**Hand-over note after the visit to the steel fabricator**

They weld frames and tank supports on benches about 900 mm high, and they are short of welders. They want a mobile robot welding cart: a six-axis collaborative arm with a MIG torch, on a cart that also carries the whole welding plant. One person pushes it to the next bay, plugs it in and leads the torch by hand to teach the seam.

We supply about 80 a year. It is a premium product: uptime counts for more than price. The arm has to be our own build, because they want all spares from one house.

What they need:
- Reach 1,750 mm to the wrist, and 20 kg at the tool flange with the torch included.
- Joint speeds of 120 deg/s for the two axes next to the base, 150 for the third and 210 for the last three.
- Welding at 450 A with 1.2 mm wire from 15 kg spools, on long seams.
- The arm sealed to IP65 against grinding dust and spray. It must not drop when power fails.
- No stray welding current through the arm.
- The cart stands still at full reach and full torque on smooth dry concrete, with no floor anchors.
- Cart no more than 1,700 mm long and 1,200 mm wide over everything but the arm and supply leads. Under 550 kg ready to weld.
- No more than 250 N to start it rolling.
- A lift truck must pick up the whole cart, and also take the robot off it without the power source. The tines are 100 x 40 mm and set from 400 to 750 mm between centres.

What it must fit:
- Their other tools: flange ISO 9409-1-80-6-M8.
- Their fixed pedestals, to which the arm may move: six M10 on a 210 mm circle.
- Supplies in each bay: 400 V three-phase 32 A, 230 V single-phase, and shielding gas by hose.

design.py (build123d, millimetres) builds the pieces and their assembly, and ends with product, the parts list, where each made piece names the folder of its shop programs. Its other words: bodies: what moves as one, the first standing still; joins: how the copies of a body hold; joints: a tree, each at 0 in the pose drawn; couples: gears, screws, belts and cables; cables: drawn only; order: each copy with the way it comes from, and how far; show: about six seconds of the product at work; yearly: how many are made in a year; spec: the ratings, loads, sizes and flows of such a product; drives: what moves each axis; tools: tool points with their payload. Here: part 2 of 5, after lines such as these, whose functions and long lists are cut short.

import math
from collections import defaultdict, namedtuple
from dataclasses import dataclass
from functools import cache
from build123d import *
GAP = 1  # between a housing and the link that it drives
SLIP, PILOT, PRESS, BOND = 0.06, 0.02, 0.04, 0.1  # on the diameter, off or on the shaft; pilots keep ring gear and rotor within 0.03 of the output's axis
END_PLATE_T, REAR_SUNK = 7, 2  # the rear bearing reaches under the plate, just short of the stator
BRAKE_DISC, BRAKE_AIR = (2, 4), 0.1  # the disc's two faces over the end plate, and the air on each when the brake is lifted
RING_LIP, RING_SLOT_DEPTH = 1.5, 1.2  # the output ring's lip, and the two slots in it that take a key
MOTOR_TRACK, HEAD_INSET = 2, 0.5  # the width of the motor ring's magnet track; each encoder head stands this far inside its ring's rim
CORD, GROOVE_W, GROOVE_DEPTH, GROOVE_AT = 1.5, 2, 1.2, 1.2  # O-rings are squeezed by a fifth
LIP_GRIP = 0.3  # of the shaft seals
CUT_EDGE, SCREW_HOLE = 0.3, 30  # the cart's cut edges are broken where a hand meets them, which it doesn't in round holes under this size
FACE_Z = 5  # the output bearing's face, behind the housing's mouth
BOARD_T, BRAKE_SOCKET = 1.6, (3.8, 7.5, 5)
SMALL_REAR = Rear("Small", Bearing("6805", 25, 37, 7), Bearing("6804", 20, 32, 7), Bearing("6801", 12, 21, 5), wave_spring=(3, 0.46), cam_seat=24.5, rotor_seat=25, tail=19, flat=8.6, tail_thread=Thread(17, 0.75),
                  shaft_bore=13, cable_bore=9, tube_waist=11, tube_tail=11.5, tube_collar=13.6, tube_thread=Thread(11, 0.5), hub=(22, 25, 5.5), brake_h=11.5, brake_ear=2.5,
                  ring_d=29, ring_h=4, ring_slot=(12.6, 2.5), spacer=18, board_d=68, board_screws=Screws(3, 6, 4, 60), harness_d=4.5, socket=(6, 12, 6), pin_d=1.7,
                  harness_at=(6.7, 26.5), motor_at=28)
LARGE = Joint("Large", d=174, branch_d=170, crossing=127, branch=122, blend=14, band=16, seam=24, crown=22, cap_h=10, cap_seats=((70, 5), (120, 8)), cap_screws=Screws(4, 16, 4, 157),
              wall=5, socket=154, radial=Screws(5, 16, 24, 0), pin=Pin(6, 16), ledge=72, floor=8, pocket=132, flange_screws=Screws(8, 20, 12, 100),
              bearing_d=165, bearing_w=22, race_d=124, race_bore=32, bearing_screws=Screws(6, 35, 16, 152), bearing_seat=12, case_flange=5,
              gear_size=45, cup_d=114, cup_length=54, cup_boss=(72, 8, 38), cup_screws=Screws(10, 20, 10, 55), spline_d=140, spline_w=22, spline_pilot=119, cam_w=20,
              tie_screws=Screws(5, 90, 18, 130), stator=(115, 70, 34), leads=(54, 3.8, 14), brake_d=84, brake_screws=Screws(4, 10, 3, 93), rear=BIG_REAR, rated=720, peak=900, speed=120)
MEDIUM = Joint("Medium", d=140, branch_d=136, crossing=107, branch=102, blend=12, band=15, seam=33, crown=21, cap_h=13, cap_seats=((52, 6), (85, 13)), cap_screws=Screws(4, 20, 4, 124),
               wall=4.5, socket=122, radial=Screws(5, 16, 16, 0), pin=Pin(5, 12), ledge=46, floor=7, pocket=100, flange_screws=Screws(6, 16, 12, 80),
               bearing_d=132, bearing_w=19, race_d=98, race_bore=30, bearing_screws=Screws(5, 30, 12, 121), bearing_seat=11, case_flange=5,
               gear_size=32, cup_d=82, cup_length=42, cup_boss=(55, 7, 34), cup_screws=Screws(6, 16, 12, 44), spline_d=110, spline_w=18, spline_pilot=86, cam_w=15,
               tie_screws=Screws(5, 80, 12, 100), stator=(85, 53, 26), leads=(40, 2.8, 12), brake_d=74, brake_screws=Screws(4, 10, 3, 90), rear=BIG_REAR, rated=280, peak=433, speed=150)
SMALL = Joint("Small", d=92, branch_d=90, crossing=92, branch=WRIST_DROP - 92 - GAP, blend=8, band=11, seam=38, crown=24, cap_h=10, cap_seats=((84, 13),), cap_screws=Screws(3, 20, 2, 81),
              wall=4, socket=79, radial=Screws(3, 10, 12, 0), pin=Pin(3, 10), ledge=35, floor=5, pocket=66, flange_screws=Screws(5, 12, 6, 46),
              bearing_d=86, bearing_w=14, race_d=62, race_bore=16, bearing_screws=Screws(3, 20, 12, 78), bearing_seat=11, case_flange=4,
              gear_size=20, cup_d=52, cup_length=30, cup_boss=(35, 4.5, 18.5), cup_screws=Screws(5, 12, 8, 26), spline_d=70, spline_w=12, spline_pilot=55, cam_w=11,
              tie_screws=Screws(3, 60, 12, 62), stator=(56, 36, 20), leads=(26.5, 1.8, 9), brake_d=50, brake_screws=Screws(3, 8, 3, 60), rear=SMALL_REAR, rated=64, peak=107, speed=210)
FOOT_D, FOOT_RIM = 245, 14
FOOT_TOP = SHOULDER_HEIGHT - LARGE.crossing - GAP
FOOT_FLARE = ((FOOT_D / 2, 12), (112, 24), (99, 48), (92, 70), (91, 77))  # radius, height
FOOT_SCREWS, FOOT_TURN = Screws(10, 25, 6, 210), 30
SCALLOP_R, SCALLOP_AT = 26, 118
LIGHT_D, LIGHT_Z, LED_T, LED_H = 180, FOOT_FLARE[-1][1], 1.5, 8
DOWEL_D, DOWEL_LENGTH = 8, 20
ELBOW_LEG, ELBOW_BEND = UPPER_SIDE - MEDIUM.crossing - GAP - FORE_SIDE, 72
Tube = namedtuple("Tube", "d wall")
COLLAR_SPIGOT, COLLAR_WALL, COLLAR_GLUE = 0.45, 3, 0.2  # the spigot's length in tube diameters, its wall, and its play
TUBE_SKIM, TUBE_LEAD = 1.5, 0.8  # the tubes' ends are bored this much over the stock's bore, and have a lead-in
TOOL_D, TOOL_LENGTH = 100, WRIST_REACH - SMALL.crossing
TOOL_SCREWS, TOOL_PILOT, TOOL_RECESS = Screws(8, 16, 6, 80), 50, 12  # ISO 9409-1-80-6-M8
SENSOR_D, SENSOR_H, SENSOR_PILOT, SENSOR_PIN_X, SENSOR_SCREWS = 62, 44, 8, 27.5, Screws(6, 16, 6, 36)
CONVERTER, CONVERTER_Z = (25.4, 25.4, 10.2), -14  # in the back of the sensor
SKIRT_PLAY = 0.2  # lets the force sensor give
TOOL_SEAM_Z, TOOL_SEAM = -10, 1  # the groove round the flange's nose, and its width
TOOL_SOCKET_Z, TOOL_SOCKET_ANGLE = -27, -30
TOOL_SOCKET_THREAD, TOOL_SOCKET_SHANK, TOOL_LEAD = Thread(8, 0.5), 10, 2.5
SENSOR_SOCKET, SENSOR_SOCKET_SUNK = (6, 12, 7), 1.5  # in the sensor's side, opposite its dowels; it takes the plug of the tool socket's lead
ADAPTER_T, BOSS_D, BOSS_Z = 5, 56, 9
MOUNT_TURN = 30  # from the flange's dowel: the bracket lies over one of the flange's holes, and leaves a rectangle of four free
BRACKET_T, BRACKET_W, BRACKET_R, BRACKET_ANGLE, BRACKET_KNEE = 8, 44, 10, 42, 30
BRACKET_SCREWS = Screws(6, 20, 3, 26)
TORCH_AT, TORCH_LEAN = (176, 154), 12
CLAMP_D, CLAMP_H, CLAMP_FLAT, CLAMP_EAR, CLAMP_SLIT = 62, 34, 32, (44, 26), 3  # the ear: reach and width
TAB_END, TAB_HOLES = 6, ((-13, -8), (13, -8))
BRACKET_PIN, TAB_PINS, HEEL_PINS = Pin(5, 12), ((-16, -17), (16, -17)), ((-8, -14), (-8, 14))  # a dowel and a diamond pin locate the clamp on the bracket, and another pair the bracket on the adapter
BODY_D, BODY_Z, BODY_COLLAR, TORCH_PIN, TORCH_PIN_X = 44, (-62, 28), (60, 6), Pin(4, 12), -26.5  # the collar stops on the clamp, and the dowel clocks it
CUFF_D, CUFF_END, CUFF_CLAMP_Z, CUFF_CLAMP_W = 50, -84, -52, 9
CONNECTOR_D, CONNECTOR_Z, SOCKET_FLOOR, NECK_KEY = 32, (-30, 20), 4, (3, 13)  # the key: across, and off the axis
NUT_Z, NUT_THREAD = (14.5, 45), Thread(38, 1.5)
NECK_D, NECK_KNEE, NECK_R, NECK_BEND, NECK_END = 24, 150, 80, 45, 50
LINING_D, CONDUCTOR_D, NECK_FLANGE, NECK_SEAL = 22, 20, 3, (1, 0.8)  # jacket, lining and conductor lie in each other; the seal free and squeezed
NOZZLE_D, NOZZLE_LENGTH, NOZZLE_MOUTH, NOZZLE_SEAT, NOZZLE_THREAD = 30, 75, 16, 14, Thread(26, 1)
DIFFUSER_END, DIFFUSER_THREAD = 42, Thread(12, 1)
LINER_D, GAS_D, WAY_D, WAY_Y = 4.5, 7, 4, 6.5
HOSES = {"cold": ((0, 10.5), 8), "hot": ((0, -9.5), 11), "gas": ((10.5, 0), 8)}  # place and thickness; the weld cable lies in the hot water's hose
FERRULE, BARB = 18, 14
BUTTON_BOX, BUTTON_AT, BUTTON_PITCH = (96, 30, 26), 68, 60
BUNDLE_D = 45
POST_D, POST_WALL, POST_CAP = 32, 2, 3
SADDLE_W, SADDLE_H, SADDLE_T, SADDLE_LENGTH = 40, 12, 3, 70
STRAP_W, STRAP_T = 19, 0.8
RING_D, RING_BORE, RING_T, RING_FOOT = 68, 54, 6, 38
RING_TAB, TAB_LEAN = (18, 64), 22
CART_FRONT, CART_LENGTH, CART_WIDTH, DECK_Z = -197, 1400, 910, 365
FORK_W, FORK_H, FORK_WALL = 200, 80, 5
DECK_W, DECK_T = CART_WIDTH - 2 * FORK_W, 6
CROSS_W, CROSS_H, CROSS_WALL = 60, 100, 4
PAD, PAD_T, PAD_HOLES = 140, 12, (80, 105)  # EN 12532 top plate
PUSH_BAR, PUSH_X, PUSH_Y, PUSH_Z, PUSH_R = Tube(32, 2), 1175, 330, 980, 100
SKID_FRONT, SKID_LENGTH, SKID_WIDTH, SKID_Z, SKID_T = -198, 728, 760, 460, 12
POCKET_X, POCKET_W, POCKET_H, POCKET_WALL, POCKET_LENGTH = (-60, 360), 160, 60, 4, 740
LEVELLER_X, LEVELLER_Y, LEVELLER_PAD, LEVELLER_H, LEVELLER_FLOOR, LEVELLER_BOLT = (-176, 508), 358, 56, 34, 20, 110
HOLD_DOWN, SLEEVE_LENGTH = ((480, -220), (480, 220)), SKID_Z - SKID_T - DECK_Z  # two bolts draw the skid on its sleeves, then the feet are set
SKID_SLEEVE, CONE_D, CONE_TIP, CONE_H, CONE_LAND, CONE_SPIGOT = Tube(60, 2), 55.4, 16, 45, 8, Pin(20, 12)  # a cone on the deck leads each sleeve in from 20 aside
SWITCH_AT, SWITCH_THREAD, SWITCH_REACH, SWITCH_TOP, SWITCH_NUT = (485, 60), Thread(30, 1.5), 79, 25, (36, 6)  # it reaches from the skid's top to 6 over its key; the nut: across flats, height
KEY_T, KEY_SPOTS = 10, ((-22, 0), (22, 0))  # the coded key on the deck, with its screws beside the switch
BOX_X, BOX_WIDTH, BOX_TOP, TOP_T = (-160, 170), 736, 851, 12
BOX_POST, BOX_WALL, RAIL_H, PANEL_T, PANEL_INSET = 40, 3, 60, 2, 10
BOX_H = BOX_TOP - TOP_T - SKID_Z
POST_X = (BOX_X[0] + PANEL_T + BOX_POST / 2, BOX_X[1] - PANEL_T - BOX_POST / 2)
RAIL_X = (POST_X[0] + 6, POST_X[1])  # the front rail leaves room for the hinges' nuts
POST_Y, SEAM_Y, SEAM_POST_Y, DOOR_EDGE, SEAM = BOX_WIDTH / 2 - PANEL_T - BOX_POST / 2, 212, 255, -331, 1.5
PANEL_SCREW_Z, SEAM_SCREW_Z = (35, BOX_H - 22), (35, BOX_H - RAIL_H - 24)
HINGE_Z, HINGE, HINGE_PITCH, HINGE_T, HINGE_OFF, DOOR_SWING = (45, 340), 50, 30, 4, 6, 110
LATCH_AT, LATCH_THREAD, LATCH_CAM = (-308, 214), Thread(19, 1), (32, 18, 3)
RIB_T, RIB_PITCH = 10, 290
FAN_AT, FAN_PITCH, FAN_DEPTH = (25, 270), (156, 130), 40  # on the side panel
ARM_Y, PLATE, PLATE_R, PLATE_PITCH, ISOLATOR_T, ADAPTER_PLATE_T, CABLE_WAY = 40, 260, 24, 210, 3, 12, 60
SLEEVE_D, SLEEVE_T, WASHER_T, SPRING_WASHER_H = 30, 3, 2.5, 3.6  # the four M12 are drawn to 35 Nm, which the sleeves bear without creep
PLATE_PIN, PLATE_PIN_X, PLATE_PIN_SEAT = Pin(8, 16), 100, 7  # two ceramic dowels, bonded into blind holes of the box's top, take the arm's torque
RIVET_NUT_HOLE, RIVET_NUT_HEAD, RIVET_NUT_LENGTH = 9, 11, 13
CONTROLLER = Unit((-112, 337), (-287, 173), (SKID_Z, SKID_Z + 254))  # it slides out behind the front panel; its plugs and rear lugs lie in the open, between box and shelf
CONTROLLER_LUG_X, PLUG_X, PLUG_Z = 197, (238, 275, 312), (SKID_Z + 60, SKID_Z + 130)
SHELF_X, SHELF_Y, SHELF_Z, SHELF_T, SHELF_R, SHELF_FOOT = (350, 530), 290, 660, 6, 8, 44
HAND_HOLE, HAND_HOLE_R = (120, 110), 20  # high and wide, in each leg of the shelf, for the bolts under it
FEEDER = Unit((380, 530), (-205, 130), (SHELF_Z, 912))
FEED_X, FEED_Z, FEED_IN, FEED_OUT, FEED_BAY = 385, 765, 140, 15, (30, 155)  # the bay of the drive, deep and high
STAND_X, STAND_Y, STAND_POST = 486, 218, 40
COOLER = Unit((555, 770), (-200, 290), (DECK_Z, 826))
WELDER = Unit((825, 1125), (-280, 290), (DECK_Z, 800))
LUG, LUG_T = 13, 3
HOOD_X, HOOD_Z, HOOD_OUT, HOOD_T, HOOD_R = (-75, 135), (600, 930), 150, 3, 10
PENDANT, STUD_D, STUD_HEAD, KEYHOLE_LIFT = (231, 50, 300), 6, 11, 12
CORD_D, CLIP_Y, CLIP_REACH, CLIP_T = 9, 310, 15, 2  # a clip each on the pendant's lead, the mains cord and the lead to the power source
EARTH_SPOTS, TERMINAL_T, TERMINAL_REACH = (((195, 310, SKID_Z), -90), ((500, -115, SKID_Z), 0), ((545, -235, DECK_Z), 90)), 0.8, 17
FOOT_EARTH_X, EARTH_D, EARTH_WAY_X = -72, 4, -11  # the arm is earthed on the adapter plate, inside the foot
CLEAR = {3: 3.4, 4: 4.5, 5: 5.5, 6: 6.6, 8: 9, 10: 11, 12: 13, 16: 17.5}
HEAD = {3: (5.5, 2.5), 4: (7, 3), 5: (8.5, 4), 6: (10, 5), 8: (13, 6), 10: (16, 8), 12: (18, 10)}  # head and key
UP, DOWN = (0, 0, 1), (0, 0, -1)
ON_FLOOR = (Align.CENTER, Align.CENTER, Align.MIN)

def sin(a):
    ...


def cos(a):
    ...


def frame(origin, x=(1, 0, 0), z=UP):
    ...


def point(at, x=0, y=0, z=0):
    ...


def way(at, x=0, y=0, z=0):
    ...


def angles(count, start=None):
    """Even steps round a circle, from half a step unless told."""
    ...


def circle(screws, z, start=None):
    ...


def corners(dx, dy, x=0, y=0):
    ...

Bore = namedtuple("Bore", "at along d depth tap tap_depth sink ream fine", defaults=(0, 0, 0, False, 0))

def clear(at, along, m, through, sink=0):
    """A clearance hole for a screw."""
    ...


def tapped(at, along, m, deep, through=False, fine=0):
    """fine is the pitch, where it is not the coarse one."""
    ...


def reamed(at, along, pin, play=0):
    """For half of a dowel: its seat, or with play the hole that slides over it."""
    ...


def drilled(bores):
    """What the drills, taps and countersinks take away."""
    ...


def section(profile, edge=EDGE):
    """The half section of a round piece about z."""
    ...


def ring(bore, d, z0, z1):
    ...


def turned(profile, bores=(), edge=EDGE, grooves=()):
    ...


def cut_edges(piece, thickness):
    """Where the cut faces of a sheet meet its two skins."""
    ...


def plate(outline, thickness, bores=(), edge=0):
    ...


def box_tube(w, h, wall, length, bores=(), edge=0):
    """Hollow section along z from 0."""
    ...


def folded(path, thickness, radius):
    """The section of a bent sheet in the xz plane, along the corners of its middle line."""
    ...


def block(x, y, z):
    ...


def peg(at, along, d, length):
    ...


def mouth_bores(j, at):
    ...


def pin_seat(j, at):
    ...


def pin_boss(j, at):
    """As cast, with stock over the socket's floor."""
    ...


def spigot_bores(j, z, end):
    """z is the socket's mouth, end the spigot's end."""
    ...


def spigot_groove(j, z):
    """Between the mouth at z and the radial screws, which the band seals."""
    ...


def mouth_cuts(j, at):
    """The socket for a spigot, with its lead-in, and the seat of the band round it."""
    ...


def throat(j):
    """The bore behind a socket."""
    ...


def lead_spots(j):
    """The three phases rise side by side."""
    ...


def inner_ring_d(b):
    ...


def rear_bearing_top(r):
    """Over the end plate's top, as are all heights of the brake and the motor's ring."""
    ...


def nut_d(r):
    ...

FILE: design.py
def hub_square(r, play=0):
    with BuildSketch() as square:
        Rectangle(r.hub[0] + play, r.hub[0] + play)
        Circle((r.hub[1] + play) / 2, mode=Mode.INTERSECT)
    return square.sketch


@cache
def make_brake_disc(j):
    """It slides on the hub's square, so that the springs clamp it between both friction faces."""
    with BuildPart() as disc:
        revolve(section(ring(0, j.brake_d - 4, *BRAKE_DISC)), Axis.Z)
        extrude(hub_square(j.rear, SLIP), j.rear.brake_h, mode=Mode.SUBTRACT)
    return disc.part


@cache
def make_brake_hub(r):
    """Keyed by the shaft's flat; the motor's ring draws it down on the rear bearing's inner ring."""
    with BuildPart() as hub:
        extrude(Pos(0, 0, 0.5) * hub_square(r), r.hub[2] - 0.5)
        revolve(section(ring(0, inner_ring_d(r.rear_bearing) - 0.4, rear_bearing_top(r), 0.5), 0), Axis.Z)
        with BuildSketch():
            Circle(r.tail / 2)
            split(bisect_by=Plane.YZ.offset(r.flat + PILOT), keep=Keep.BOTTOM)
        extrude(amount=r.hub[2], mode=Mode.SUBTRACT)
        add(peg((0, 0, 0), DOWN, r.tail, 3), mode=Mode.SUBTRACT)
    return hub.part


def output_ring_d(r):
    return r.tail - 1.2


def head_radii(r):
    """Of the motor's encoder and the output's: over the rims, where a ring's own field is strong and its neighbour's weak."""
    return [d / 2 - HEAD_INSET for d in (r.ring_d, output_ring_d(r))]


def motor_ring_thread(r):
    return r.hub[2] + 2.2 * r.tail_thread.pitch, r.spacer - r.ring_h - 2.5


@cache
def make_motor_ring(r):
    """The magnet sits on a nut, which has two flats for a spanner and is set with thread lock; the shaft's flat keeps the brake's torque off it."""
    (start, end), bore, flange, top = motor_ring_thread(r), r.tail_thread.d / 2, r.brake_h + 0.5, r.spacer - 2
    with BuildPart() as nut:
        revolve(section([(bore + 0.3, r.hub[2]), (nut_d(r) / 2, r.hub[2]), (nut_d(r) / 2, flange), (r.ring_d / 2, flange), (r.ring_d / 2, top), (r.tail / 2, top), (r.tail / 2, end),
                         (bore, end), (bore, start), (bore + 0.3, start)], 0.3), Axis.Z)
        with BuildSketch(Plane.XY.offset(flange)):
            with PolarLocations(r.ring_d / 2, 2):
                Rectangle(2, r.ring_d)
        extrude(amount=3, mode=Mode.SUBTRACT)
    return nut.part


@cache
def make_output_ring(r):
    """The magnet sits on a cap nut, which stops on the hollow shaft's end. A key draws it tight from above, by two slots inside the magnet's track."""
    bore, rim, lip = r.tube_thread.d / 2, output_ring_d(r) / 2, r.ring_h - RING_LIP
    with BuildPart() as nut:
        revolve(section([(bore, 0), (rim, 0), (rim, r.ring_h), (r.cable_bore / 2, r.ring_h), (r.cable_bore / 2, lip), (bore, lip)], 0.3), Axis.Z)
        with BuildSketch(Plane.XY.offset(r.ring_h)):
            Rectangle(*r.ring_slot)
        extrude(amount=-RING_SLOT_DEPTH, mode=Mode.SUBTRACT)
    return nut.part


def spacer_bores(r):
    return [tapped((0, 0, r.spacer), DOWN, 3, 7)]


@cache
def make_spacer(r):
    with BuildPart() as spacer:
        with BuildSketch():
            RegularPolygon(2.5, 6, major_radius=False)
        extrude(amount=r.spacer)
        add(peg((0, 0, 0), DOWN, 3, 6))
        add(drilled(spacer_bores(r)), mode=Mode.SUBTRACT)
    return spacer.part


@cache
def make_seal(j):
    lip, r = j.socket / 2 - LIP_GRIP, j.bearing_d / 2 + 0.1
    return turned([(lip + 1.2, 0.5), (r, 0.5), (r, FACE_Z + 1), (r - 1.2, FACE_Z + 1), (r - 1.2, 2), (lip + 1.5, 2), (lip + 0.8, 4.2), (lip, 3.6)], edge=0)


@cache
def make_socket(size, motor=False):
    """A keyed socket with its plug in it."""
    with BuildPart() as socket:
        Box(*size, align=ON_FLOOR)
        chamfer(socket.edges().filter_by(Axis.Z).group_by(Axis.X if motor else Axis.Y)[-1], 1.5)  # the motor's is keyed on its long side, and takes no harness plug
        with Locations((0, 0, size[2] / 2)):
            Box(size[0] + 1, size[1] + 1, 0.4, mode=Mode.SUBTRACT)
            Box(size[0] - 1.5, size[1] - 3, 1)
    return socket.part


@cache
def make_lead_bush(j):
    """It closes round the leads once their plug has passed the end plate."""
    with BuildPart() as bush:
        add(peg((*lead_spots(j)[1], 0), DOWN, j.leads[2] + 0.1, END_PLATE_T - 1))
        add([peg((*p, 0), DOWN, j.leads[1], END_PLATE_T) for p in lead_spots(j)], mode=Mode.SUBTRACT)
    return bush.part


@cache
def make_harness_grommet(j):
    """In the board's bore it grips the harness, so that no twist reaches the plug."""
    bore, r = (j.rear if j is LARGE else SMALL_REAR).harness_d / 2, j.rear.cable_bore / 2
    return turned([(bore, -0.8), (r + 0.6, -0.8), (r + 0.6, 0), (r, 0), (r, BOARD_T), (r + 0.6, BOARD_T), (r + 0.6, BOARD_T + 3), (bore, BOARD_T + 3)], edge=0.3)


def make_brake_socket():
    with BuildPart() as socket:
        Box(*BRAKE_SOCKET, align=ON_FLOOR)
        chamfer(socket.edges().filter_by(Axis.Z).group_by(Axis.Y)[-1], 0.8)
    return socket.part


@cache
def make_o_ring(bore):
    """Stretched into its groove."""
    with BuildPart() as o_ring:
        Torus(bore / 2 - GROOVE_DEPTH + CORD / 2, CORD / 2)
    return o_ring.part


# ================================================================ foot, tubes, elbow, tool flange
FOOT_MOUTH = Pos(0, 0, FOOT_TOP)


def foot_profile():
    j = LARGE
    return [(84, 0), (FOOT_D / 2, 0), *FOOT_FLARE, (j.band_seat / 2, LIGHT_Z), (j.band_seat / 2, FOOT_TOP), (j.socket / 2, FOOT_TOP), (j.socket / 2, FOOT_TOP - j.band),
            (j.pocket / 2, FOOT_TOP - j.band), (j.pocket / 2, 76), (84, 50)]


FOOT_PIN_TURN = FOOT_TURN + 30  # a dowel and a diamond pin, between the bolts


def dowel_spots(z):
    return circle(FOOT_SCREWS._replace(count=2), z, FOOT_PIN_TURN)


def foot_bores():
    return {"bolts": [clear(p, DOWN, FOOT_SCREWS.d, FOOT_RIM) for p in circle(FOOT_SCREWS, FOOT_RIM, FOOT_TURN)],
            "dowels": [Bore(p, UP, DOWEL_D + 0.05, DOWEL_LENGTH - ADAPTER_PLATE_T + 2, ream=True) for p in dowel_spots(0)],
            "radial": mouth_bores(LARGE, FOOT_MOUTH) + [pin_seat(LARGE, FOOT_MOUTH), Bore((LARGE.band_seat / 2, 0, LIGHT_Z + 5), (-1, 0, 0), 4, 19)]}


@cache
def make_foot():
    with BuildPart() as foot:
        revolve(section(foot_profile()), Axis.Z)
        with BuildSketch(Plane.XY.offset(FOOT_RIM)):
            with PolarLocations(SCALLOP_AT, FOOT_SCREWS.count, start_angle=FOOT_TURN):
                Circle(SCALLOP_R)
        extrude(amount=LIGHT_Z, mode=Mode.SUBTRACT)
        add(drilled(sum(foot_bores().values(), [])), mode=Mode.SUBTRACT)
    return foot.part


def light_ring_profile():
    neck, top, room = (LARGE.band_seat + BOND) / 2, FOOT_TOP - LARGE.band, LARGE.band_seat / 2 + LED_T + 0.5
    return [(room, LIGHT_Z), (LIGHT_D / 2, LIGHT_Z), (LIGHT_D / 2, top - 3), (LIGHT_D / 2 - 2, top), (neck, top), (neck, LIGHT_Z + LED_H + 2), (room, LIGHT_Z + LED_H + 2)]


def make_light_ring():
    return turned(light_ring_profile())


def make_led_strip():
    return turned(ring(LARGE.band_seat + BOND, LARGE.band_seat + 2 * LED_T, LIGHT_Z + 1, LIGHT_Z + 1 + LED_H), edge=0)


def spigot_length(tube):
    return round(COLLAR_SPIGOT * tube.d)


def tube_seat_r(tube):
    return (tube.d + TUBE_SKIM) / 2 - tube.wall


def collar_profile(c):
    j, r = c.joint, c.tube.d / 2
    spigot, front, end, inside = (j.socket - SLIP) / 2, 0.5 - j.band, c.length + spigot_length(c.tube), tube_seat_r(c.tube) - COLLAR_GLUE / 2
    return [(j.pocket / 2, front), (spigot, front), (spigot, 0), (j.branch_d / 2, 0), (j.branch_d / 2, c.rim), (r, c.length - 4), (r, c.length), (inside, c.length), (inside, end),
            (inside - COLLAR_WALL, end), (inside - COLLAR_WALL, c.length - 4), (j.pocket / 2, c.rim + 2)]


def collar_bores(c):
    return spigot_bores(c.joint, 0, 0.5 - c.joint.band)


def make_collar(c):
    return turned(collar_profile(c), collar_bores(c), grooves=[spigot_groove(c.joint, 0)])


def make_tube(tube, length):
    return turned(ring(tube.d - 2 * tube.wall, tube.d, 0, length), edge=0)


def tube_seat(tube):
    """From an end inward: the lead-in, the bored seat, and its run-out."""
    r, end = tube_seat_r(tube), spigot_length(tube) + 2
    return [(r + TUBE_LEAD, 0), (r, TUBE_LEAD), (r, end), (r - TUBE_SKIM / 2, end + TUBE_SKIM)]


def make_arm_tube(tube, length):
    """Its bare end faces stop on the collars' shoulders, and carry the earth across the bond."""
    seat = tube_seat(tube)
    return turned([(tube.d / 2, 0), (tube.d / 2, length), *[(r, length - z) for r, z in seat], *seat[::-1]], edge=0)


ELBOW_MOUTHS = (Location(), frame((ELBOW_LEG, 0, -ELBOW_LEG), UP, (1, 0, 0)))


def elbow_body(d, end_d, over=0):
    """A quarter bend of diameter d, which is end_d across at its two mouths."""
    leg, neck = ELBOW_LEG - ELBOW_BEND, -MEDIUM.band - 3
    end = [(0, -leg), (d / 2, -leg), *([(d / 2, neck - 8), (end_d / 2, neck)] if end_d != d else []), (end_d / 2, over), (0, over)]
    with BuildPart() as body:
        with BuildSketch(Plane.XY.offset(-leg)):
            Circle(d / 2)
        revolve(axis=Axis((ELBOW_BEND, 0, -leg), (0, -1, 0)), revolution_arc=90)
        add([at * Solid.revolve(section(end, 0), 360, Axis.Z) for at in ELBOW_MOUTHS])
    return body.part


def elbow_room(over=1):
    return elbow_body(MEDIUM.branch_d - 2 * MEDIUM.wall, throat(MEDIUM), over) - [pin_boss(MEDIUM, at) for at in ELBOW_MOUTHS]


def elbow_bores():
    return [b for at in ELBOW_MOUTHS for b in mouth_bores(MEDIUM, at)]


@cache
def make_elbow():
    with BuildPart() as elbow:
        add(elbow_body(MEDIUM.branch_d, MEDIUM.branch_d))
        add(elbow_room(), mode=Mode.SUBTRACT)
        for at in ELBOW_MOUTHS:
            add(mouth_cuts(MEDIUM, at), mode=Mode.SUBTRACT)
        add(drilled(elbow_bores() + [pin_seat(MEDIUM, at) for at in ELBOW_MOUTHS]), mode=Mode.SUBTRACT)
    return elbow.part


SENSOR_FACE = SENSOR_H - TOOL_LENGTH
TOOL_SOCKET = frame((TOOL_D / 2 * cos(TOOL_SOCKET_ANGLE), TOOL_D / 2 * sin(TOOL_SOCKET_ANGLE), TOOL_SOCKET_Z), UP, (cos(TOOL_SOCKET_ANGLE), sin(TOOL_SOCKET_ANGLE), 0))

SENSOR_PORT = frame((SENSOR_SOCKET_SUNK - SENSOR_D / 2, 0, -TOOL_LENGTH - TOOL_SOCKET_Z), UP, (-1, 0, 0))


def tool_flange_profile():
    skirt, pilot, back = (SMALL.socket + SKIRT_PLAY) / 2, (SENSOR_D + PILOT) / 2, GAP - TOOL_LENGTH
    return [(skirt, back), (TOOL_D / 2, back), (TOOL_D / 2, 0), (TOOL_PILOT / 2, 0), (TOOL_PILOT / 2, -TOOL_RECESS), (10, -TOOL_RECESS), (10, SENSOR_FACE),
            (pilot, SENSOR_FACE), (pilot, SENSOR_FACE - 2), (skirt, SENSOR_FACE - 2)]


def tool_flange_bores():
    return ([tapped(p, DOWN, TOOL_SCREWS.d, 13) for p in circle(TOOL_SCREWS, 0)] + [Bore((TOOL_SCREWS.circle / 2, 0, 0), DOWN, DOWEL_D, 10, ream=True)]
            + [clear(p, DOWN, SENSOR_SCREWS.d, -SENSOR_FACE - TOOL_RECESS) for p in circle(SENSOR_SCREWS, -TOOL_RECESS, 0)]
            + [tapped(point(TOOL_SOCKET), way(TOOL_SOCKET, z=-1), TOOL_SOCKET_THREAD.d, (TOOL_D - SMALL.socket) / 2, through=True, fine=TOOL_SOCKET_THREAD.pitch)])


TOOL_PIN_HOLE = reamed((SENSOR_PIN_X, 0, SENSOR_FACE), UP, SMALL.pin, PILOT)
TOOL_GROOVE = (TOOL_D - TOOL_SEAM, TOOL_SEAM_Z - TOOL_SEAM, TOOL_SEAM_Z)


def make_tool_flange():
    return turned(tool_flange_profile(), tool_flange_bores() + [TOOL_PIN_HOLE], grooves=[TOOL_GROOVE])


SENSOR_BORES = [tapped(p, UP, SENSOR_SCREWS.d, 12) for p in circle(SENSOR_SCREWS, -SENSOR_H, 0)]


def make_force_sensor():  # its rear collar is a pilot in the output flange, and a diamond pin clocks each face
    s, pilot = SMALL.flange_screws, (SMALL.pocket - PILOT) / 2
    with BuildPart() as sensor:
        revolve(section([(0, -SENSOR_H), (SENSOR_D / 2, -SENSOR_H), (SENSOR_D / 2, -SENSOR_PILOT), (pilot, -SENSOR_PILOT), (pilot, 0), (0, 0)]), Axis.Z)
        Box(CONVERTER[0] + 1, CONVERTER[1] + 1, CONVERTER[2] - CONVERTER_Z, align=(Align.CENTER, Align.CENTER, Align.MAX), mode=Mode.SUBTRACT)
        with Locations(SENSOR_PORT):
            Box(SENSOR_SOCKET[0] + 0.4, SENSOR_D, SENSOR_SOCKET[2], align=ON_FLOOR, mode=Mode.SUBTRACT)
        with Locations(*[frame(p, z=DOWN) for p in circle(s, -SENSOR_H)]):
            CounterBoreHole(CLEAR[s.d] / 2, HEAD[s.d][0] / 2 + 0.3, SENSOR_H - 8)
        add(drilled(SENSOR_BORES + [reamed((SENSOR_PIN_X, 0, 0), DOWN, SMALL.pin, PILOT), reamed((SENSOR_PIN_X, 0, -SENSOR_H), UP, SMALL.pin)]), mode=Mode.SUBTRACT)
    return sensor.part


def make_converter():  # the harness plugs into its top, and its pins go down into the sensor
    with BuildPart() as converter:
        Box(*CONVERTER, align=(Align.CENTER, Align.CENTER, Align.MAX))
        fillet(converter.edges().filter_by(Axis.Z), 1.5)
    return converter.part


def make_tool_socket():
    """Its collar has two flats for a spanner. It is screwed in on the bench, where its lead is free to turn."""
    r = TOOL_SOCKET_THREAD.d / 2
    with BuildPart() as socket:
        revolve(section([(0, -TOOL_SOCKET_SHANK), (r, -TOOL_SOCKET_SHANK), (r, 0), (5.5, 0), (5.5, 2), (3, 2), (3, -3), (0, -3)], 0), Axis.Z)
        with BuildSketch():
            with PolarLocations(5.5, 2):
                Rectangle(2, 11)
        extrude(amount=2, mode=Mode.SUBTRACT)
    return socket.part


# ================================================================ torch and its mount
TORCH = frame((TORCH_AT[0], 0, TORCH_AT[1]), (cos(TORCH_LEAN), 0, sin(TORCH_LEAN)), (-sin(TORCH_LEAN), 0, cos(TORCH_LEAN)))
BAR = frame((BRACKET_KNEE, 0, BOSS_Z + BRACKET_T / 2), (cos(BRACKET_ANGLE), 0, sin(BRACKET_ANGLE)), (-sin(BRACKET_ANGLE), 0, cos(BRACKET_ANGLE)))
NOSE = frame((NECK_R * (cos(NECK_BEND) - 1) - NECK_END * sin(NECK_BEND), 0, NECK_KNEE + NECK_R * sin(NECK_BEND) + NECK_END * cos(NECK_BEND)),
             (cos(NECK_BEND), 0, sin(NECK_BEND)), (-sin(NECK_BEND), 0, cos(NECK_BEND)))


def torch_adapter_profile():
    pilot = (TOOL_PILOT - SLIP) / 2
    return [(0, -4), (pilot, -4), (pilot, 0), (TOOL_D / 2, 0), (TOOL_D / 2, ADAPTER_T), (BOSS_D / 2, ADAPTER_T), (BOSS_D / 2, BOSS_Z), (0, BOSS_Z)]


def adapter_spots():
    """The flange's four holes beside the bracket: by their screws the whole tool comes off."""
    return [p for p in circle(TOOL_SCREWS, ADAPTER_T, 180 / TOOL_SCREWS.count - MOUNT_TURN) if abs(p[1]) > BRACKET_W / 2]


def torch_adapter_bores():
    pin = point(Rot(0, 0, -MOUNT_TURN), TOOL_SCREWS.circle / 2, 0, ADAPTER_T)
    return ([clear(p, DOWN, TOOL_SCREWS.d, ADAPTER_T) for p in adapter_spots()] + [Bore(pin, DOWN, DOWEL_D + PILOT, ADAPTER_T + 2, ream=True)]
            + [tapped(p, DOWN, BRACKET_SCREWS.d, BOSS_Z + 4, through=True) for p in circle(BRACKET_SCREWS, BOSS_Z)] + [reamed((*p, BOSS_Z), DOWN, BRACKET_PIN) for p in HEEL_PINS])


def make_torch_adapter():
    return turned(torch_adapter_profile(), torch_adapter_bores())

def bracket_path():
    """Middle line: the foot on the adapter, the slanted bar, and the tab along the clamp."""
    tip, knee = Vector(point(TORCH, -CLAMP_FLAT - BRACKET_T / 2, 0, TAB_END)), Vector(point(BAR))
    across = Vector(way(TORCH, 1))
    elbow = Vector(point(BAR, (tip - knee).dot(across) / Vector(way(BAR, 1)).dot(across)))
    return [(-BRACKET_W / 2, knee.Z), (knee.X, knee.Z), (elbow.X, elbow.Z), (tip.X, tip.Z)]


def bracket_bores():
    s = BRACKET_SCREWS
    return ([clear(p, DOWN, s.d, BRACKET_T, sink=2.24 * s.d) for p in circle(s, BOSS_Z + BRACKET_T)]
            + [clear(point(BAR, BUTTON_AT + k * BUTTON_PITCH / 2, 0, -BRACKET_T / 2), way(BAR, z=1), 4, BRACKET_T) for k in (-1, 1)]
            + [clear(point(TORCH, -CLAMP_FLAT - BRACKET_T, y, z), way(TORCH, 1), 6, BRACKET_T) for y, z in TAB_HOLES]
            + [Bore((*p, BOSS_Z + BRACKET_T), DOWN, BRACKET_PIN.d + PILOT, BRACKET_T + 1.5, ream=True) for p in HEEL_PINS]
            + [Bore(point(TORCH, -CLAMP_FLAT, y, z), way(TORCH, -1), BRACKET_PIN.d + PILOT, BRACKET_T + 1.5, ream=True) for y, z in TAB_PINS])


@cache
def make_torch_bracket():
    with BuildPart() as bracket:
        extrude(folded(bracket_path(), BRACKET_T, BRACKET_R), BRACKET_W / 2, both=True)
        with BuildSketch():
            Rectangle(BRACKET_W, BRACKET_W + 2, align=(Align.MAX, Align.CENTER))
            Circle(BRACKET_W / 2, mode=Mode.SUBTRACT)
        extrude(amount=BOSS_Z + 2 * BRACKET_T, mode=Mode.SUBTRACT)
        add(drilled(bracket_bores()), mode=Mode.SUBTRACT)
    return bracket.part


def clamp_outline():
    with BuildSketch() as clamp:
        Circle(CLAMP_D / 2)
        Rectangle(CLAMP_FLAT, BRACKET_W, align=(Align.MAX, Align.CENTER))
        Rectangle(CLAMP_EAR[1], CLAMP_EAR[0], align=(Align.CENTER, Align.MAX))
        fillet([v for v in clamp.vertices() if abs(math.hypot(v.X, v.Y) - CLAMP_D / 2) < 0.01 and (v.X < -1 or v.Y < -1)], 7)
        fillet([v for v in clamp.vertices() if math.hypot(v.X, v.Y) > CLAMP_D / 2 + 6], 2)
    return clamp.sketch


CLAMP_SCREW_Y, CLAMP_SCREW_Z = -37, (-8, 8 - CLAMP_H)


def clamp_bores():
    half = (CLAMP_EAR[1] - CLAMP_SLIT) / 2
    return ([tapped((-CLAMP_FLAT, y, z), (1, 0, 0), 6, 10) for y, z in TAB_HOLES] + [reamed((-CLAMP_FLAT, y, z), (1, 0, 0), BRACKET_PIN) for y, z in TAB_PINS]
            + [reamed((TORCH_PIN_X, 0, -CLAMP_H), UP, TORCH_PIN)]
            + [b for z in CLAMP_SCREW_Z for b in (clear((CLAMP_EAR[1] / 2, CLAMP_SCREW_Y, z), (-1, 0, 0), 6, half), tapped((-CLAMP_EAR[1] / 2, CLAMP_SCREW_Y, z), (1, 0, 0), 6, half, through=True))])


@cache
def make_torch_clamp():
    with BuildPart() as clamp:
        extrude(clamp_outline(), CLAMP_H, dir=DOWN)
        Cylinder(BODY_D / 2, 3 * CLAMP_H, mode=Mode.SUBTRACT)
        Box(CLAMP_SLIT, CLAMP_D, 3 * CLAMP_H, align=(Align.CENTER, Align.MAX, Align.CENTER), mode=Mode.SUBTRACT)
        add(drilled(clamp_bores()), mode=Mode.SUBTRACT)
    return clamp.part


# ---------------------------------------------------------------- the bought torch: a cable assembly with its body, and a neck that is changed by one nut
def make_torch_body():
    """An insulating shell round the connector."""
    (z0, z1), r, (collar, t), bore, back = BODY_Z, (BODY_D - 0.02) / 2, BODY_COLLAR, CONNECTOR_D / 2, CONNECTOR_Z[0]
    return turned([(r - 3.5, z0), (r, z0), (r, -CLAMP_H - t), (collar / 2, -CLAMP_H - t), (collar / 2, -CLAMP_H), (r, -CLAMP_H), (r, NUT_Z[0] - 0.5), (NUT_THREAD.d / 2, NUT_Z[0] - 0.5),
                   (NUT_THREAD.d / 2, z1), (bore, z1), (bore, back), (r - 3.5, back)], [reamed((TORCH_PIN_X, 0, -CLAMP_H), DOWN, TORCH_PIN, PILOT)])


NECK_WAYS = {"cold": (0, WAY_Y), "hot": (0, -WAY_Y), "gas": (0, 0)}


def make_torch_connector():  # each hose is crimped on a barb under its ferrule
    back, face = CONNECTOR_Z
    with BuildPart() as connector:
        revolve(section([(LINER_D / 2, back), (CONNECTOR_D / 2, back), (CONNECTOR_D / 2, face), (CONDUCTOR_D / 2 + PILOT, face), (CONDUCTOR_D / 2 + PILOT, SOCKET_FLOOR),
                         (GAS_D / 2, SOCKET_FLOOR), (GAS_D / 2, back + 10), (LINER_D / 2, back + 10)]), Axis.Z)
        for name, ((x, y), d) in HOSES.items():
            add(Pos(x, y, back) * turned([(0, -BARB), (WAY_D / 2 + 0.7, -BARB), (WAY_D / 2 + 0.7, -2), (d / 2, -2), (d / 2, -FERRULE), (d / 2 + 0.8, -FERRULE), (d / 2 + 0.8, 1), (0, 1)], edge=0))
            corners_of_way = [Vector(x, y, back - BARB), Vector(x, y, back + 3), Vector(*NECK_WAYS[name], SOCKET_FLOOR - 6), Vector(*NECK_WAYS[name], SOCKET_FLOOR + 2)]
            for a, b in zip(corners_of_way, corners_of_way[1:]):
                add(peg(a - (b - a).normalized(), b - a, WAY_D - 0.3 * (a.Z == back + 3), (b - a).length + 2), mode=Mode.SUBTRACT)
        add(peg((-NECK_KEY[1], 0, face), DOWN, NECK_KEY[0] + PILOT, 5), mode=Mode.SUBTRACT)
    return connector.part


def make_torch_cuff():
    """The end of the bundle's jacket; clamped on the body, it takes the pull off the hoses."""
    end = -CLAMP_H - BODY_COLLAR[1]
    return turned([(BUNDLE_D / 2, CUFF_END), (BUNDLE_D / 2 + 1.2, CUFF_END), (CUFF_D / 2, BODY_Z[0]), (CUFF_D / 2, end), (BODY_D / 2 - 0.01, end), (BODY_D / 2 - 0.01, BODY_Z[0]), (BUNDLE_D / 2, BODY_Z[0])], edge=0)


def make_cuff_clamp():
    r = CUFF_D / 2
    with BuildPart() as clamp:
        Cylinder(r + 0.5, CUFF_CLAMP_W)
        add([peg((r + 4, -9, 0), (0, 1, 0), 9, 18), peg((r + 4, -15, 0), (0, 1, 0), 7, 6)])
        Cylinder(r - 0.3, CUFF_CLAMP_W, mode=Mode.SUBTRACT)
    return clamp.part


def neck_section():
    """Wire and gas in the middle, the water out on one side and back on the other."""
    with BuildSketch() as conductor:
        Circle(CONDUCTOR_D / 2)
        Circle(GAS_D / 2, mode=Mode.SUBTRACT)
        with Locations(NECK_WAYS["cold"], NECK_WAYS["hot"]):
            Circle(WAY_D / 2, mode=Mode.SUBTRACT)
    return conductor.sketch


def annulus(bore, d):
    with BuildSketch() as wall:
        Circle(d / 2)
        Circle(bore / 2, mode=Mode.SUBTRACT)
    return wall.sketch


def neck_layer(outline, start):
    with BuildPart() as layer:
        with BuildLine(Plane.XZ):
            run = Line((0, start), (0, NECK_KNEE))
            bend = JernArc(run @ 1, run % 1, NECK_R, NECK_BEND)
            Line(bend @ 1, bend @ 1 + (bend % 1) * NECK_END)
        with BuildSketch(Plane.XY.offset(start)):
            add(outline)
        sweep()
    return layer.part


def make_neck_conductor():  # its keyed flange takes the current; the water turns in a ring chamber under the nozzle's seat
    face, r = CONNECTOR_Z[1], CONDUCTOR_D / 2
    chamber = [(WAY_Y - 2.3, -8), (r - 1, -8), (r - 1, NOZZLE_SEAT - 2), (r - 3, NOZZLE_SEAT - 2), (r - 3, 1), (WAY_Y - 2.3, 1)]
    with BuildPart() as conductor:
        add([neck_layer(neck_section(), SOCKET_FLOOR + NECK_SEAL[1]), turned(ring(CONDUCTOR_D - 2, CONNECTOR_D - 1, face, face + 4), edge=0), peg((-NECK_KEY[1], 0, face), DOWN, NECK_KEY[0], 4)])
        add(NOSE * turned([(GAS_D / 2, 0), (r, 0), (r, NOZZLE_SEAT), (DIFFUSER_THREAD.d / 2, NOZZLE_SEAT), (DIFFUSER_THREAD.d / 2, 3), (GAS_D / 2, 3)], edge=0))
        add(NOSE * turned(chamber, edge=0), mode=Mode.SUBTRACT)
    return conductor.part


def make_neck_seal():
    return plate(neck_section(), NECK_SEAL[0])


LINING_Z = CONNECTOR_Z[1] + 4
JACKET_Z = LINING_Z + NECK_FLANGE


def make_neck_lining():
    with BuildPart() as lining:
        add([neck_layer(annulus(CONDUCTOR_D, LINING_D), LINING_Z), turned(ring(LINING_D - 1, CONNECTOR_D - 0.2, LINING_Z, JACKET_Z), edge=0)])
    return lining.part


def make_torch_neck():
    """The jacket, which carries no current, with its flange and the nozzle's threaded seat."""
    bore, seat = LINING_D / 2, NOZZLE_THREAD.d / 2
    with BuildPart() as neck:
        add([neck_layer(annulus(LINING_D, NECK_D), JACKET_Z), turned(ring(NECK_D - 1, CONNECTOR_D - 0.2, JACKET_Z, JACKET_Z + NECK_FLANGE), edge=0)])
        add(NOSE * turned([(bore + 0.5, -4), (NOZZLE_D / 2, -4), (NOZZLE_D / 2, 0), (seat, 0), (seat, NOZZLE_SEAT), (bore, NOZZLE_SEAT), (bore, 0), (bore + 0.5, 0)], edge=0))
    return neck.part


def make_neck_nut():
    (z0, z1), r, thread, seat = NUT_Z, BODY_D / 2, NUT_THREAD.d / 2, JACKET_Z + NECK_FLANGE
    return turned([(thread, z0), (r, z0), (r, z1 - 3), (r - 2, z1), (NECK_D / 2 + 0.1, z1), (NECK_D / 2 + 0.1, seat), (thread, seat)])


def make_insulator():  # ceramic: it parts the nozzle's seat from the conductor, and passes its heat to the water
    bore, end = CONDUCTOR_D / 2, NOZZLE_SEAT + 4
    return turned([(bore, 0), (LINING_D / 2, 0), (LINING_D / 2, NOZZLE_SEAT), (NECK_D / 2, NOZZLE_SEAT), (NECK_D / 2, end), (bore - 2.5, end), (bore - 2.5, NOZZLE_SEAT), (bore, NOZZLE_SEAT)], edge=0)


TIP_BORES = [tapped((0, 0, DIFFUSER_END), DOWN, 10, 12)]


def make_diffuser():  # the gas passes the liner, and leaves by eight holes
    r = DIFFUSER_THREAD.d / 2
    with BuildPart() as diffuser:
        revolve(section([(GAS_D / 2, 4), (r, 4), (r, NOZZLE_SEAT), (r + 1, NOZZLE_SEAT), (r + 1, DIFFUSER_END), (GAS_D / 2, DIFFUSER_END)]), Axis.Z)
        add(drilled(TIP_BORES + [Bore((7 * cos(a), 7 * sin(a), 23), (-cos(a), -sin(a), 0), 2, 4.5) for a in angles(8)]), mode=Mode.SUBTRACT)
        with BuildSketch(Plane.XY.offset(DIFFUSER_END)):
            with PolarLocations(r + 1, 2):
                Rectangle(2, 2 * r)
        extrude(amount=-8, mode=Mode.SUBTRACT)
    return diffuser.part


def make_nozzle():
    thread, bore, cone = NOZZLE_THREAD.d / 2, NECK_D / 2 + 0.2, NOZZLE_LENGTH - 28
    return turned([(thread, 0), (NOZZLE_D / 2, 0), (NOZZLE_D / 2, cone), (NOZZLE_MOUTH / 2 + 2, NOZZLE_LENGTH), (NOZZLE_MOUTH / 2, NOZZLE_LENGTH), (bore, cone), (bore, NOZZLE_SEAT + 1), (thread, NOZZLE_SEAT + 1)])


def make_contact_tip():
    return turned([(0.7, -10), (5, -10), (5, 0), (6, 0), (6, 12), (3, 31), (0.7, 31)], edge=0)


BUTTON_BORES = [tapped((k * BUTTON_PITCH / 2, 0, 0), UP, 4, 10) for k in (-1, 1)]


def make_teach_button():
    with BuildPart() as button:
        Box(*BUTTON_BOX, align=ON_FLOOR)
        fillet(button.edges().filter_by(Axis.X), 8)
        chamfer(button.faces().sort_by(Axis.X)[0].edges(), 2)
        add(peg((BUTTON_BOX[0] / 2, 0, BUTTON_BOX[2] / 2), (1, 0, 0), 13, 12))
        add(peg((-15, 0, BUTTON_BOX[2] - 1), UP, 14, 3))
        add(drilled(BUTTON_BORES), mode=Mode.SUBTRACT)
    return button.part


# ================================================================ posts that carry the bundle; z points away from the tube
def saddle_top(tube):
    """The channel's legs stand on the tube."""
    return math.sqrt((tube.d / 2) ** 2 - (SADDLE_W / 2 - SADDLE_T) ** 2) + SADDLE_H


def post_length(stay):
    return stay.height - RING_FOOT - POST_CAP - saddle_top(stay.tube)


STRAP_X = POST_D / 2 + 6 + STRAP_W / 2
SADDLE_X = (-POST_D / 2 - 6, SADDLE_LENGTH - POST_D / 2 - 6)


def make_saddle():
    with BuildPart() as saddle:
        add(block(SADDLE_X, (-SADDLE_W / 2, SADDLE_W / 2), (-SADDLE_H, 0)))
        add(block(SADDLE_X, (SADDLE_T - SADDLE_W / 2, SADDLE_W / 2 - SADDLE_T), (-SADDLE_H, -SADDLE_T)), mode=Mode.SUBTRACT)
    return saddle.part


def make_post(stay):
    return make_tube(Tube(POST_D, POST_WALL), post_length(stay))


def post_cap_outline():
    with BuildSketch() as cap:
        Circle(POST_D / 2)
    return cap.sketch


def make_post_cap():
    return plate(post_cap_outline(), POST_CAP)


def make_ring_grommet():
    bore, seat, lip, half = BUNDLE_D / 2 + 1, RING_BORE / 2, RING_BORE / 2 + 2, RING_T / 2
    side = [(seat, half), (lip, half), (lip, half + 2), (bore + 1, half + 2), (bore, half)]
    return turned([(r, -z) for r, z in side[::-1]] + side, edge=0)


def bundle_ring_outline():
    with BuildSketch() as eye:
        Circle(RING_D / 2)
        Rectangle(POST_D, RING_FOOT, align=(Align.CENTER, Align.MAX))
        with PolarLocations(RING_TAB[1] / 2, 1, start_angle=90 - TAB_LEAN):
            RectangleRounded(*RING_TAB[::-1], 3)
        Circle(RING_BORE / 2, mode=Mode.SUBTRACT)
    return eye.sketch


def make_bundle_ring():
    return plate(bundle_ring_outline(), RING_T)


def strap_loop(tube, out):
    """A band's line round the tube and over the saddle."""
    r, corner = tube.d / 2 + out, (SADDLE_W / 2 + out, saddle_top(tube) + out)
    a = math.degrees(math.atan2(corner[1], corner[0]) - math.acos(r / math.hypot(*corner)))
    with BuildSketch(Plane.YZ) as loop:
        with BuildLine():
            ThreePointArc((-r * cos(a), r * sin(a)), (0, -r), (r * cos(a), r * sin(a)))
            Polyline((r * cos(a), r * sin(a)), corner, (-corner[0], corner[1]), (-r * cos(a), r * sin(a)))
        make_face()
    return loop.sketch


def make_strap(tube):
    with BuildPart() as strap:
        extrude(strap_loop(tube, STRAP_T), STRAP_W / 2, both=True)
        add(peg((0, -24, saddle_top(tube) + 5), (0, 1, 0), 6, 60))
        add([peg((-STRAP_W / 2, y, saddle_top(tube) + 5), (1, 0, 0), 9.6, STRAP_W) for y in (-15, 15)])
        add(peg((0, 24, saddle_top(tube) + 5), (0, 1, 0), 11, 7))
        extrude(strap_loop(tube, 0), STRAP_W, both=True, mode=Mode.SUBTRACT)
    return strap.part


# ================================================================ cart
def slab(x, y, radius=0):
    """A rectangle from and to."""
    with BuildSketch() as sheet:
        with Locations(((x[0] + x[1]) / 2, (y[0] + y[1]) / 2)):
            RectangleRounded(x[1] - x[0], y[1] - y[0], radius) if radius else Rectangle(x[1] - x[0], y[1] - y[0])
    return sheet.sketch


def holed(outline, spots, d):
    with BuildSketch() as sheet:
        add(outline)
        with Locations(*spots):
            Circle(d / 2, mode=Mode.SUBTRACT)
    return sheet.sketch


def lug_spots(unit):
    if unit is FEEDER:
        return [(x, y) for x in (unit.x[0] + FEED_BAY[0] + 11, unit.x[1] - 11) for y in (unit.y[0] - LUG, unit.y[1] + LUG)]
    if unit is CONTROLLER:
        return [(unit.x[0] - LUG, y) for y in (unit.y[0] + 80, unit.y[1] - 40)] + [(CONTROLLER_LUG_X, y) for y in (unit.y[0] - LUG, unit.y[1] + LUG)]
    return [(x, y) for x in (unit.x[0] - LUG, unit.x[1] + LUG) for y in (max(unit.y[0] + 40, -200), min(unit.y[1] - 40, 200))]


CLIP_SCREWS = [(x - CLIP_REACH, CLIP_Y, SKID_Z) for x in PLUG_X]
EARTH_SCREWS = [p for p, _ in EARTH_SPOTS]
SHELF_SPOTS = [(x, s * (SHELF_Y + SHELF_FOOT - 13)) for x in (SHELF_X[0] + 40, SHELF_X[1] - 40) for s in (-1, 1)]
SPOOL_SPOTS = corners(60, 90, STAND_X, STAND_Y)
LEVELLER_SPOTS = [(x, s * LEVELLER_Y) for x in LEVELLER_X for s in (-1, 1)]
PLATE_SPOTS, PLATE_PINS = corners(PLATE_PITCH, PLATE_PITCH), [(s * PLATE_PIN_X, 0) for s in (-1, 1)]
SECTIONS = {"Fork tube": (FORK_W, FORK_H, FORK_WALL, CART_LENGTH), "Cross member": (CROSS_W, CROSS_H, CROSS_WALL, DECK_W),
            "Skid pocket": (POCKET_W, POCKET_H, POCKET_WALL, POCKET_LENGTH), "Box rail": (BOX_POST, RAIL_H, BOX_WALL, 2 * POST_Y - BOX_POST),
            "Corner post": (BOX_POST, BOX_POST, BOX_WALL, BOX_H), "Seam post": (BOX_POST, BOX_POST, BOX_WALL, BOX_H - RAIL_H)}
OPEN_ENDED = ("Fork tube", "Cross member", "Skid pocket")


def section_bores(name):
    """For the rivet nuts that take the panels' screws."""
    half = BOX_POST / 2
    spots = {"Corner post": [((-half, 0), (1, 0, 0)), ((0, -half), (0, 1, 0))], "Seam post": [((-half, 0), (1, 0, 0))]}.get(name, [])
    return [Bore((x, y, z), along, RIVET_NUT_HOLE, BOX_WALL + 1, sink=RIVET_NUT_HEAD) for (x, y), along in spots for z in (SEAM_SCREW_Z if name == "Seam post" else PANEL_SCREW_Z)]


def make_section(name):
    return box_tube(*SECTIONS[name], section_bores(name), CUT_EDGE * (name in OPEN_ENDED))


def deck_outline():
    return holed(slab((CART_FRONT, CART_FRONT + CART_LENGTH), (-DECK_W / 2, DECK_W / 2)), HOLD_DOWN, CONE_SPIGOT.d + 0.4)


def deck_bores():
    return [tapped((*p[:2], DECK_T), DOWN, 6, DECK_T, through=True) for p in lug_spots(COOLER) + lug_spots(WELDER) + EARTH_SCREWS[2:]] + [
        tapped((SWITCH_AT[0] + x, SWITCH_AT[1] + y, DECK_T), DOWN, 4, DECK_T, through=True) for x, y in KEY_SPOTS]


def make_deck():
    return plate(deck_outline(), DECK_T, deck_bores(), CUT_EDGE)


def cone_profile():  # its spigot is welded under the deck, so that the sleeve seats on a bare face
    return [(0, -CONE_SPIGOT.length), (CONE_SPIGOT.d / 2, -CONE_SPIGOT.length), (CONE_SPIGOT.d / 2, 0), (CONE_D / 2, 0), (CONE_D / 2, CONE_LAND), (CONE_TIP / 2, CONE_H), (0, CONE_H)]


CONE_BORES = [tapped((0, 0, CONE_H), DOWN, 10, 24)]


def make_guide_cone():
    return turned(cone_profile(), CONE_BORES)


def make_push_bar():
    with BuildPart() as bar:
        with BuildLine(Plane.YZ):
            FilletPolyline((-PUSH_Y, 0), (-PUSH_Y, PUSH_Z - DECK_Z), (PUSH_Y, PUSH_Z - DECK_Z), (PUSH_Y, 0), radius=PUSH_R)
        with BuildSketch():
            with Locations((0, -PUSH_Y)):
                Circle(PUSH_BAR.d / 2)
                Circle(PUSH_BAR.d / 2 - PUSH_BAR.wall, mode=Mode.SUBTRACT)
        sweep()
    return bar.part


def pad_outline():
    return slab((-PAD / 2, PAD / 2), (-PAD / 2, PAD / 2), 8)


def pad_bores():
    return [tapped((*p, 0), UP, 10, PAD_T, through=True) for p in corners(*PAD_HOLES)]


def make_pad():
    return plate(pad_outline(), PAD_T, pad_bores(), CUT_EDGE)


def skid_outline():
    return holed(slab((SKID_FRONT, SKID_FRONT + SKID_LENGTH), (-SKID_WIDTH / 2, SKID_WIDTH / 2), 20), [SWITCH_AT], SWITCH_THREAD.d + 0.5)


def skid_bores():
    return ([tapped((*p, SKID_T), DOWN, 16, SKID_T, through=True) for p in LEVELLER_SPOTS] + [clear((*p, SKID_T), DOWN, 10, SKID_T) for p in HOLD_DOWN]
            + [tapped((*p, SKID_T), DOWN, 8, SKID_T, through=True) for p in lug_spots(CONTROLLER) + SHELF_SPOTS]
            + [tapped((x, y, SKID_T), DOWN, 6, SKID_T, through=True) for x, y, _ in CLIP_SCREWS + EARTH_SCREWS[:2]])


def make_skid():
    return plate(skid_outline(), SKID_T, skid_bores(), CUT_EDGE)


def box_top_outline():
    return holed(slab(BOX_X, (-BOX_WIDTH / 2, BOX_WIDTH / 2), 8), [(0, ARM_Y)], CABLE_WAY)


def box_top_bores():
    return [tapped((x, y + ARM_Y, TOP_T), DOWN, 12, TOP_T, through=True) for x, y in PLATE_SPOTS] + [Bore((x, y + ARM_Y, TOP_T), DOWN, PLATE_PIN.d, PLATE_PIN_SEAT, ream=True) for x, y in PLATE_PINS]


def make_box_top():
    return plate(box_top_outline(), TOP_T, box_top_bores(), CUT_EDGE)


def rib_outline():
    return slab((RAIL_X[0] + BOX_POST / 2, RAIL_X[1] - BOX_POST / 2), (-RAIL_H, 0))


def make_rib():
    return plate(rib_outline(), RIB_T)


# Panels lie in their own plane: x along the wall as the cart's x or y runs, y up from the skid.
PANEL_REACH = BOX_POST / 2 - PANEL_INSET
PANEL_POSTS = {"Front panel": (), "Narrow panel": (SEAM_POST_Y, POST_Y), "Door stile": (-POST_Y,), "Rear panel": (-POST_Y, POST_Y), "Vent panel": POST_X, "Pendant panel": POST_X}
DOOR_SPANS = {"Front panel": (DOOR_EDGE + SEAM / 2, SEAM_Y - SEAM / 2), "Narrow panel": (SEAM_Y + SEAM / 2, POST_Y + PANEL_REACH), "Door stile": (-POST_Y - PANEL_REACH, DOOR_EDGE - SEAM / 2)}
HINGE_SPOTS = {name: [(SEAM_Y + side * HINGE_PITCH / 2, z + s * HINGE_PITCH / 2) for z in HINGE_Z for s in (-1, 1)] for name, side in (("Front panel", -1), ("Narrow panel", 1))}
FAN_SPOTS = corners(*FAN_PITCH, *FAN_AT)
HOOD_SPOTS = corners(150, 160, sum(HOOD_X) / 2, HOOD_Z[0] + 110 - SKID_Z)


def panel_spots(name):
    return [(x, z) for x in PANEL_POSTS[name] for z in (SEAM_SCREW_Z if x == SEAM_POST_Y else PANEL_SCREW_Z)]


def panel_outline(name):
    """The front panel is a door, which shuts on the corner post."""
    x = DOOR_SPANS.get(name) or (PANEL_POSTS[name][0] - PANEL_REACH, PANEL_POSTS[name][1] + PANEL_REACH)
    holes = [(panel_spots(name) + {"Vent panel": FAN_SPOTS, "Pendant panel": HOOD_SPOTS}.get(name, []), CLEAR[6]), (HINGE_SPOTS.get(name, []), CLEAR[4]),
             ([LATCH_AT] * (name == "Front panel"), LATCH_THREAD.d + 0.3)]
    with BuildSketch() as panel:
        add(slab(x, (6, BOX_H - 6), 3))
        for spots, d in holes:
            for spot in spots:
                with Locations(spot):
                    Circle(d / 2, mode=Mode.SUBTRACT)
        if name == "Vent panel":
            with Locations(FAN_AT), GridLocations(66, 11, 2, 10):
                SlotOverall(60, 5, mode=Mode.SUBTRACT)
        if name == "Rear panel":  # the control box reaches out here, and its air with it
            add(slab((CONTROLLER.y[0] - 30, CONTROLLER.y[1] + 30), (-20, CONTROLLER.z[1] - SKID_Z + 8), 8), mode=Mode.SUBTRACT)
    return panel.sketch


def make_panel(name):
    return plate(panel_outline(name), PANEL_T, edge=CUT_EDGE)


def mount_outline():
    return holed(slab((-PLATE / 2, PLATE / 2), (-PLATE / 2, PLATE / 2), PLATE_R), [(0, 0)], CABLE_WAY)


def isolator_outline():
    return holed(holed(mount_outline(), PLATE_SPOTS, CLEAR[12]), PLATE_PINS, PLATE_PIN.d + 1)


def make_isolator():
    return plate(isolator_outline(), ISOLATOR_T)


def adapter_plate_bores():
    t = ADAPTER_PLATE_T
    return ([Bore((*p, t), DOWN, 16.5, t + 1) for p in PLATE_SPOTS] + [tapped(p, DOWN, FOOT_SCREWS.d, t, through=True) for p in circle(FOOT_SCREWS, t, FOOT_TURN)]
            + [Bore(p, DOWN, DOWEL_D, t + 2, ream=True) for p in dowel_spots(t)] + [Bore((*p, 0), UP, PLATE_PIN.d, PLATE_PIN_SEAT, ream=True) for p in PLATE_PINS]
            + [tapped((FOOT_EARTH_X, 0, t), DOWN, 6, t, through=True)])


def make_adapter_plate():
    return plate(mount_outline(), ADAPTER_PLATE_T, adapter_plate_bores(), CUT_EDGE)


def sleeve_profile():
    return [(6.25, 0.5 - ADAPTER_PLATE_T), (8, 0.5 - ADAPTER_PLATE_T), (8, 0), (SLEEVE_D / 2, 0), (SLEEVE_D / 2, SLEEVE_T), (6.25, SLEEVE_T)]


def make_sleeve():
    return turned(sleeve_profile())


def shelf_path():
    """Its x runs across the cart."""
    y, low, high = SHELF_Y - SHELF_T / 2, SHELF_T / 2, SHELF_Z - SKID_Z - SHELF_T / 2
    return [(-SHELF_Y - SHELF_FOOT, low), (-y, low), (-y, high), (y, high), (y, low), (SHELF_Y + SHELF_FOOT, low)]


def shelf_bores():
    mid = sum(SHELF_X) / 2
    return ([clear((y, mid - x, SHELF_T), DOWN, 8, SHELF_T) for x, y in SHELF_SPOTS]
            + [tapped((y, mid - x, SHELF_Z - SKID_Z), DOWN, 6, SHELF_T, through=True) for x, y in lug_spots(FEEDER) + SPOOL_SPOTS])


def hand_hole():
    """In the middle of a leg; x runs up."""
    with BuildSketch() as hole:
        RectangleRounded(*HAND_HOLE, HAND_HOLE_R)
    return hole.sketch


def make_shelf():
    with BuildPart() as shelf:
        extrude(folded(shelf_path(), SHELF_T, SHELF_R), (SHELF_X[1] - SHELF_X[0]) / 2, both=True)
        extrude(frame((0, 0, (SHELF_Z - SKID_Z) / 2), UP, (1, 0, 0)) * hand_hole(), SHELF_Y + 1, both=True, mode=Mode.SUBTRACT)
        chamfer(cut_edges(shelf, SHELF_T), CUT_EDGE)
        add(drilled(shelf_bores()), mode=Mode.SUBTRACT)
    return shelf.part


PENDANT_Z = HOOD_Z[1] - 25 - PENDANT[2] / 2
PENDANT_SPOTS = [(s * 70, PENDANT_Z + 115) for s in (-1, 1)]


def hood_path():
    """Its x points out from the box's far wall."""
    return [(HOOD_T / 2, HOOD_Z[0]), (HOOD_T / 2, HOOD_Z[1] - HOOD_T / 2), (HOOD_OUT, HOOD_Z[1] - HOOD_T / 2)]


def hood_bores():
    return [clear((0, sum(HOOD_X) / 2 - x, z + SKID_Z), (1, 0, 0), 6, HOOD_T) for x, z in HOOD_SPOTS]


def keyholes():
    """The pendant hangs in them by its studs; x runs up from the hood's lower edge."""
    with BuildSketch() as holes:
        for y, z in PENDANT_SPOTS:
            with Locations((z - HOOD_Z[0] + KEYHOLE_LIFT / 2, y)):
                SlotOverall(KEYHOLE_LIFT + STUD_D, CLEAR[STUD_D])
            with Locations((z - HOOD_Z[0] + KEYHOLE_LIFT, y)):
                Circle(STUD_HEAD / 2 + 1)
    return holes.sketch


def make_hood():
    with BuildPart() as hood:
        extrude(folded(hood_path(), HOOD_T, HOOD_T), (HOOD_X[1] - HOOD_X[0]) / 2, both=True)
        fillet(hood.edges().filter_by(Axis.X).group_by(Axis.Z)[0] + hood.edges().filter_by(Axis.Z).group_by(Axis.X)[-1], HOOD_R)
        extrude(frame((0, 0, HOOD_Z[0]), UP, (1, 0, 0)) * keyholes(), HOOD_T, dir=(1, 0, 0), mode=Mode.SUBTRACT)
        chamfer(cut_edges(hood, HOOD_T), CUT_EDGE)
        add(drilled(hood_bores()), mode=Mode.SUBTRACT)
    return hood.part
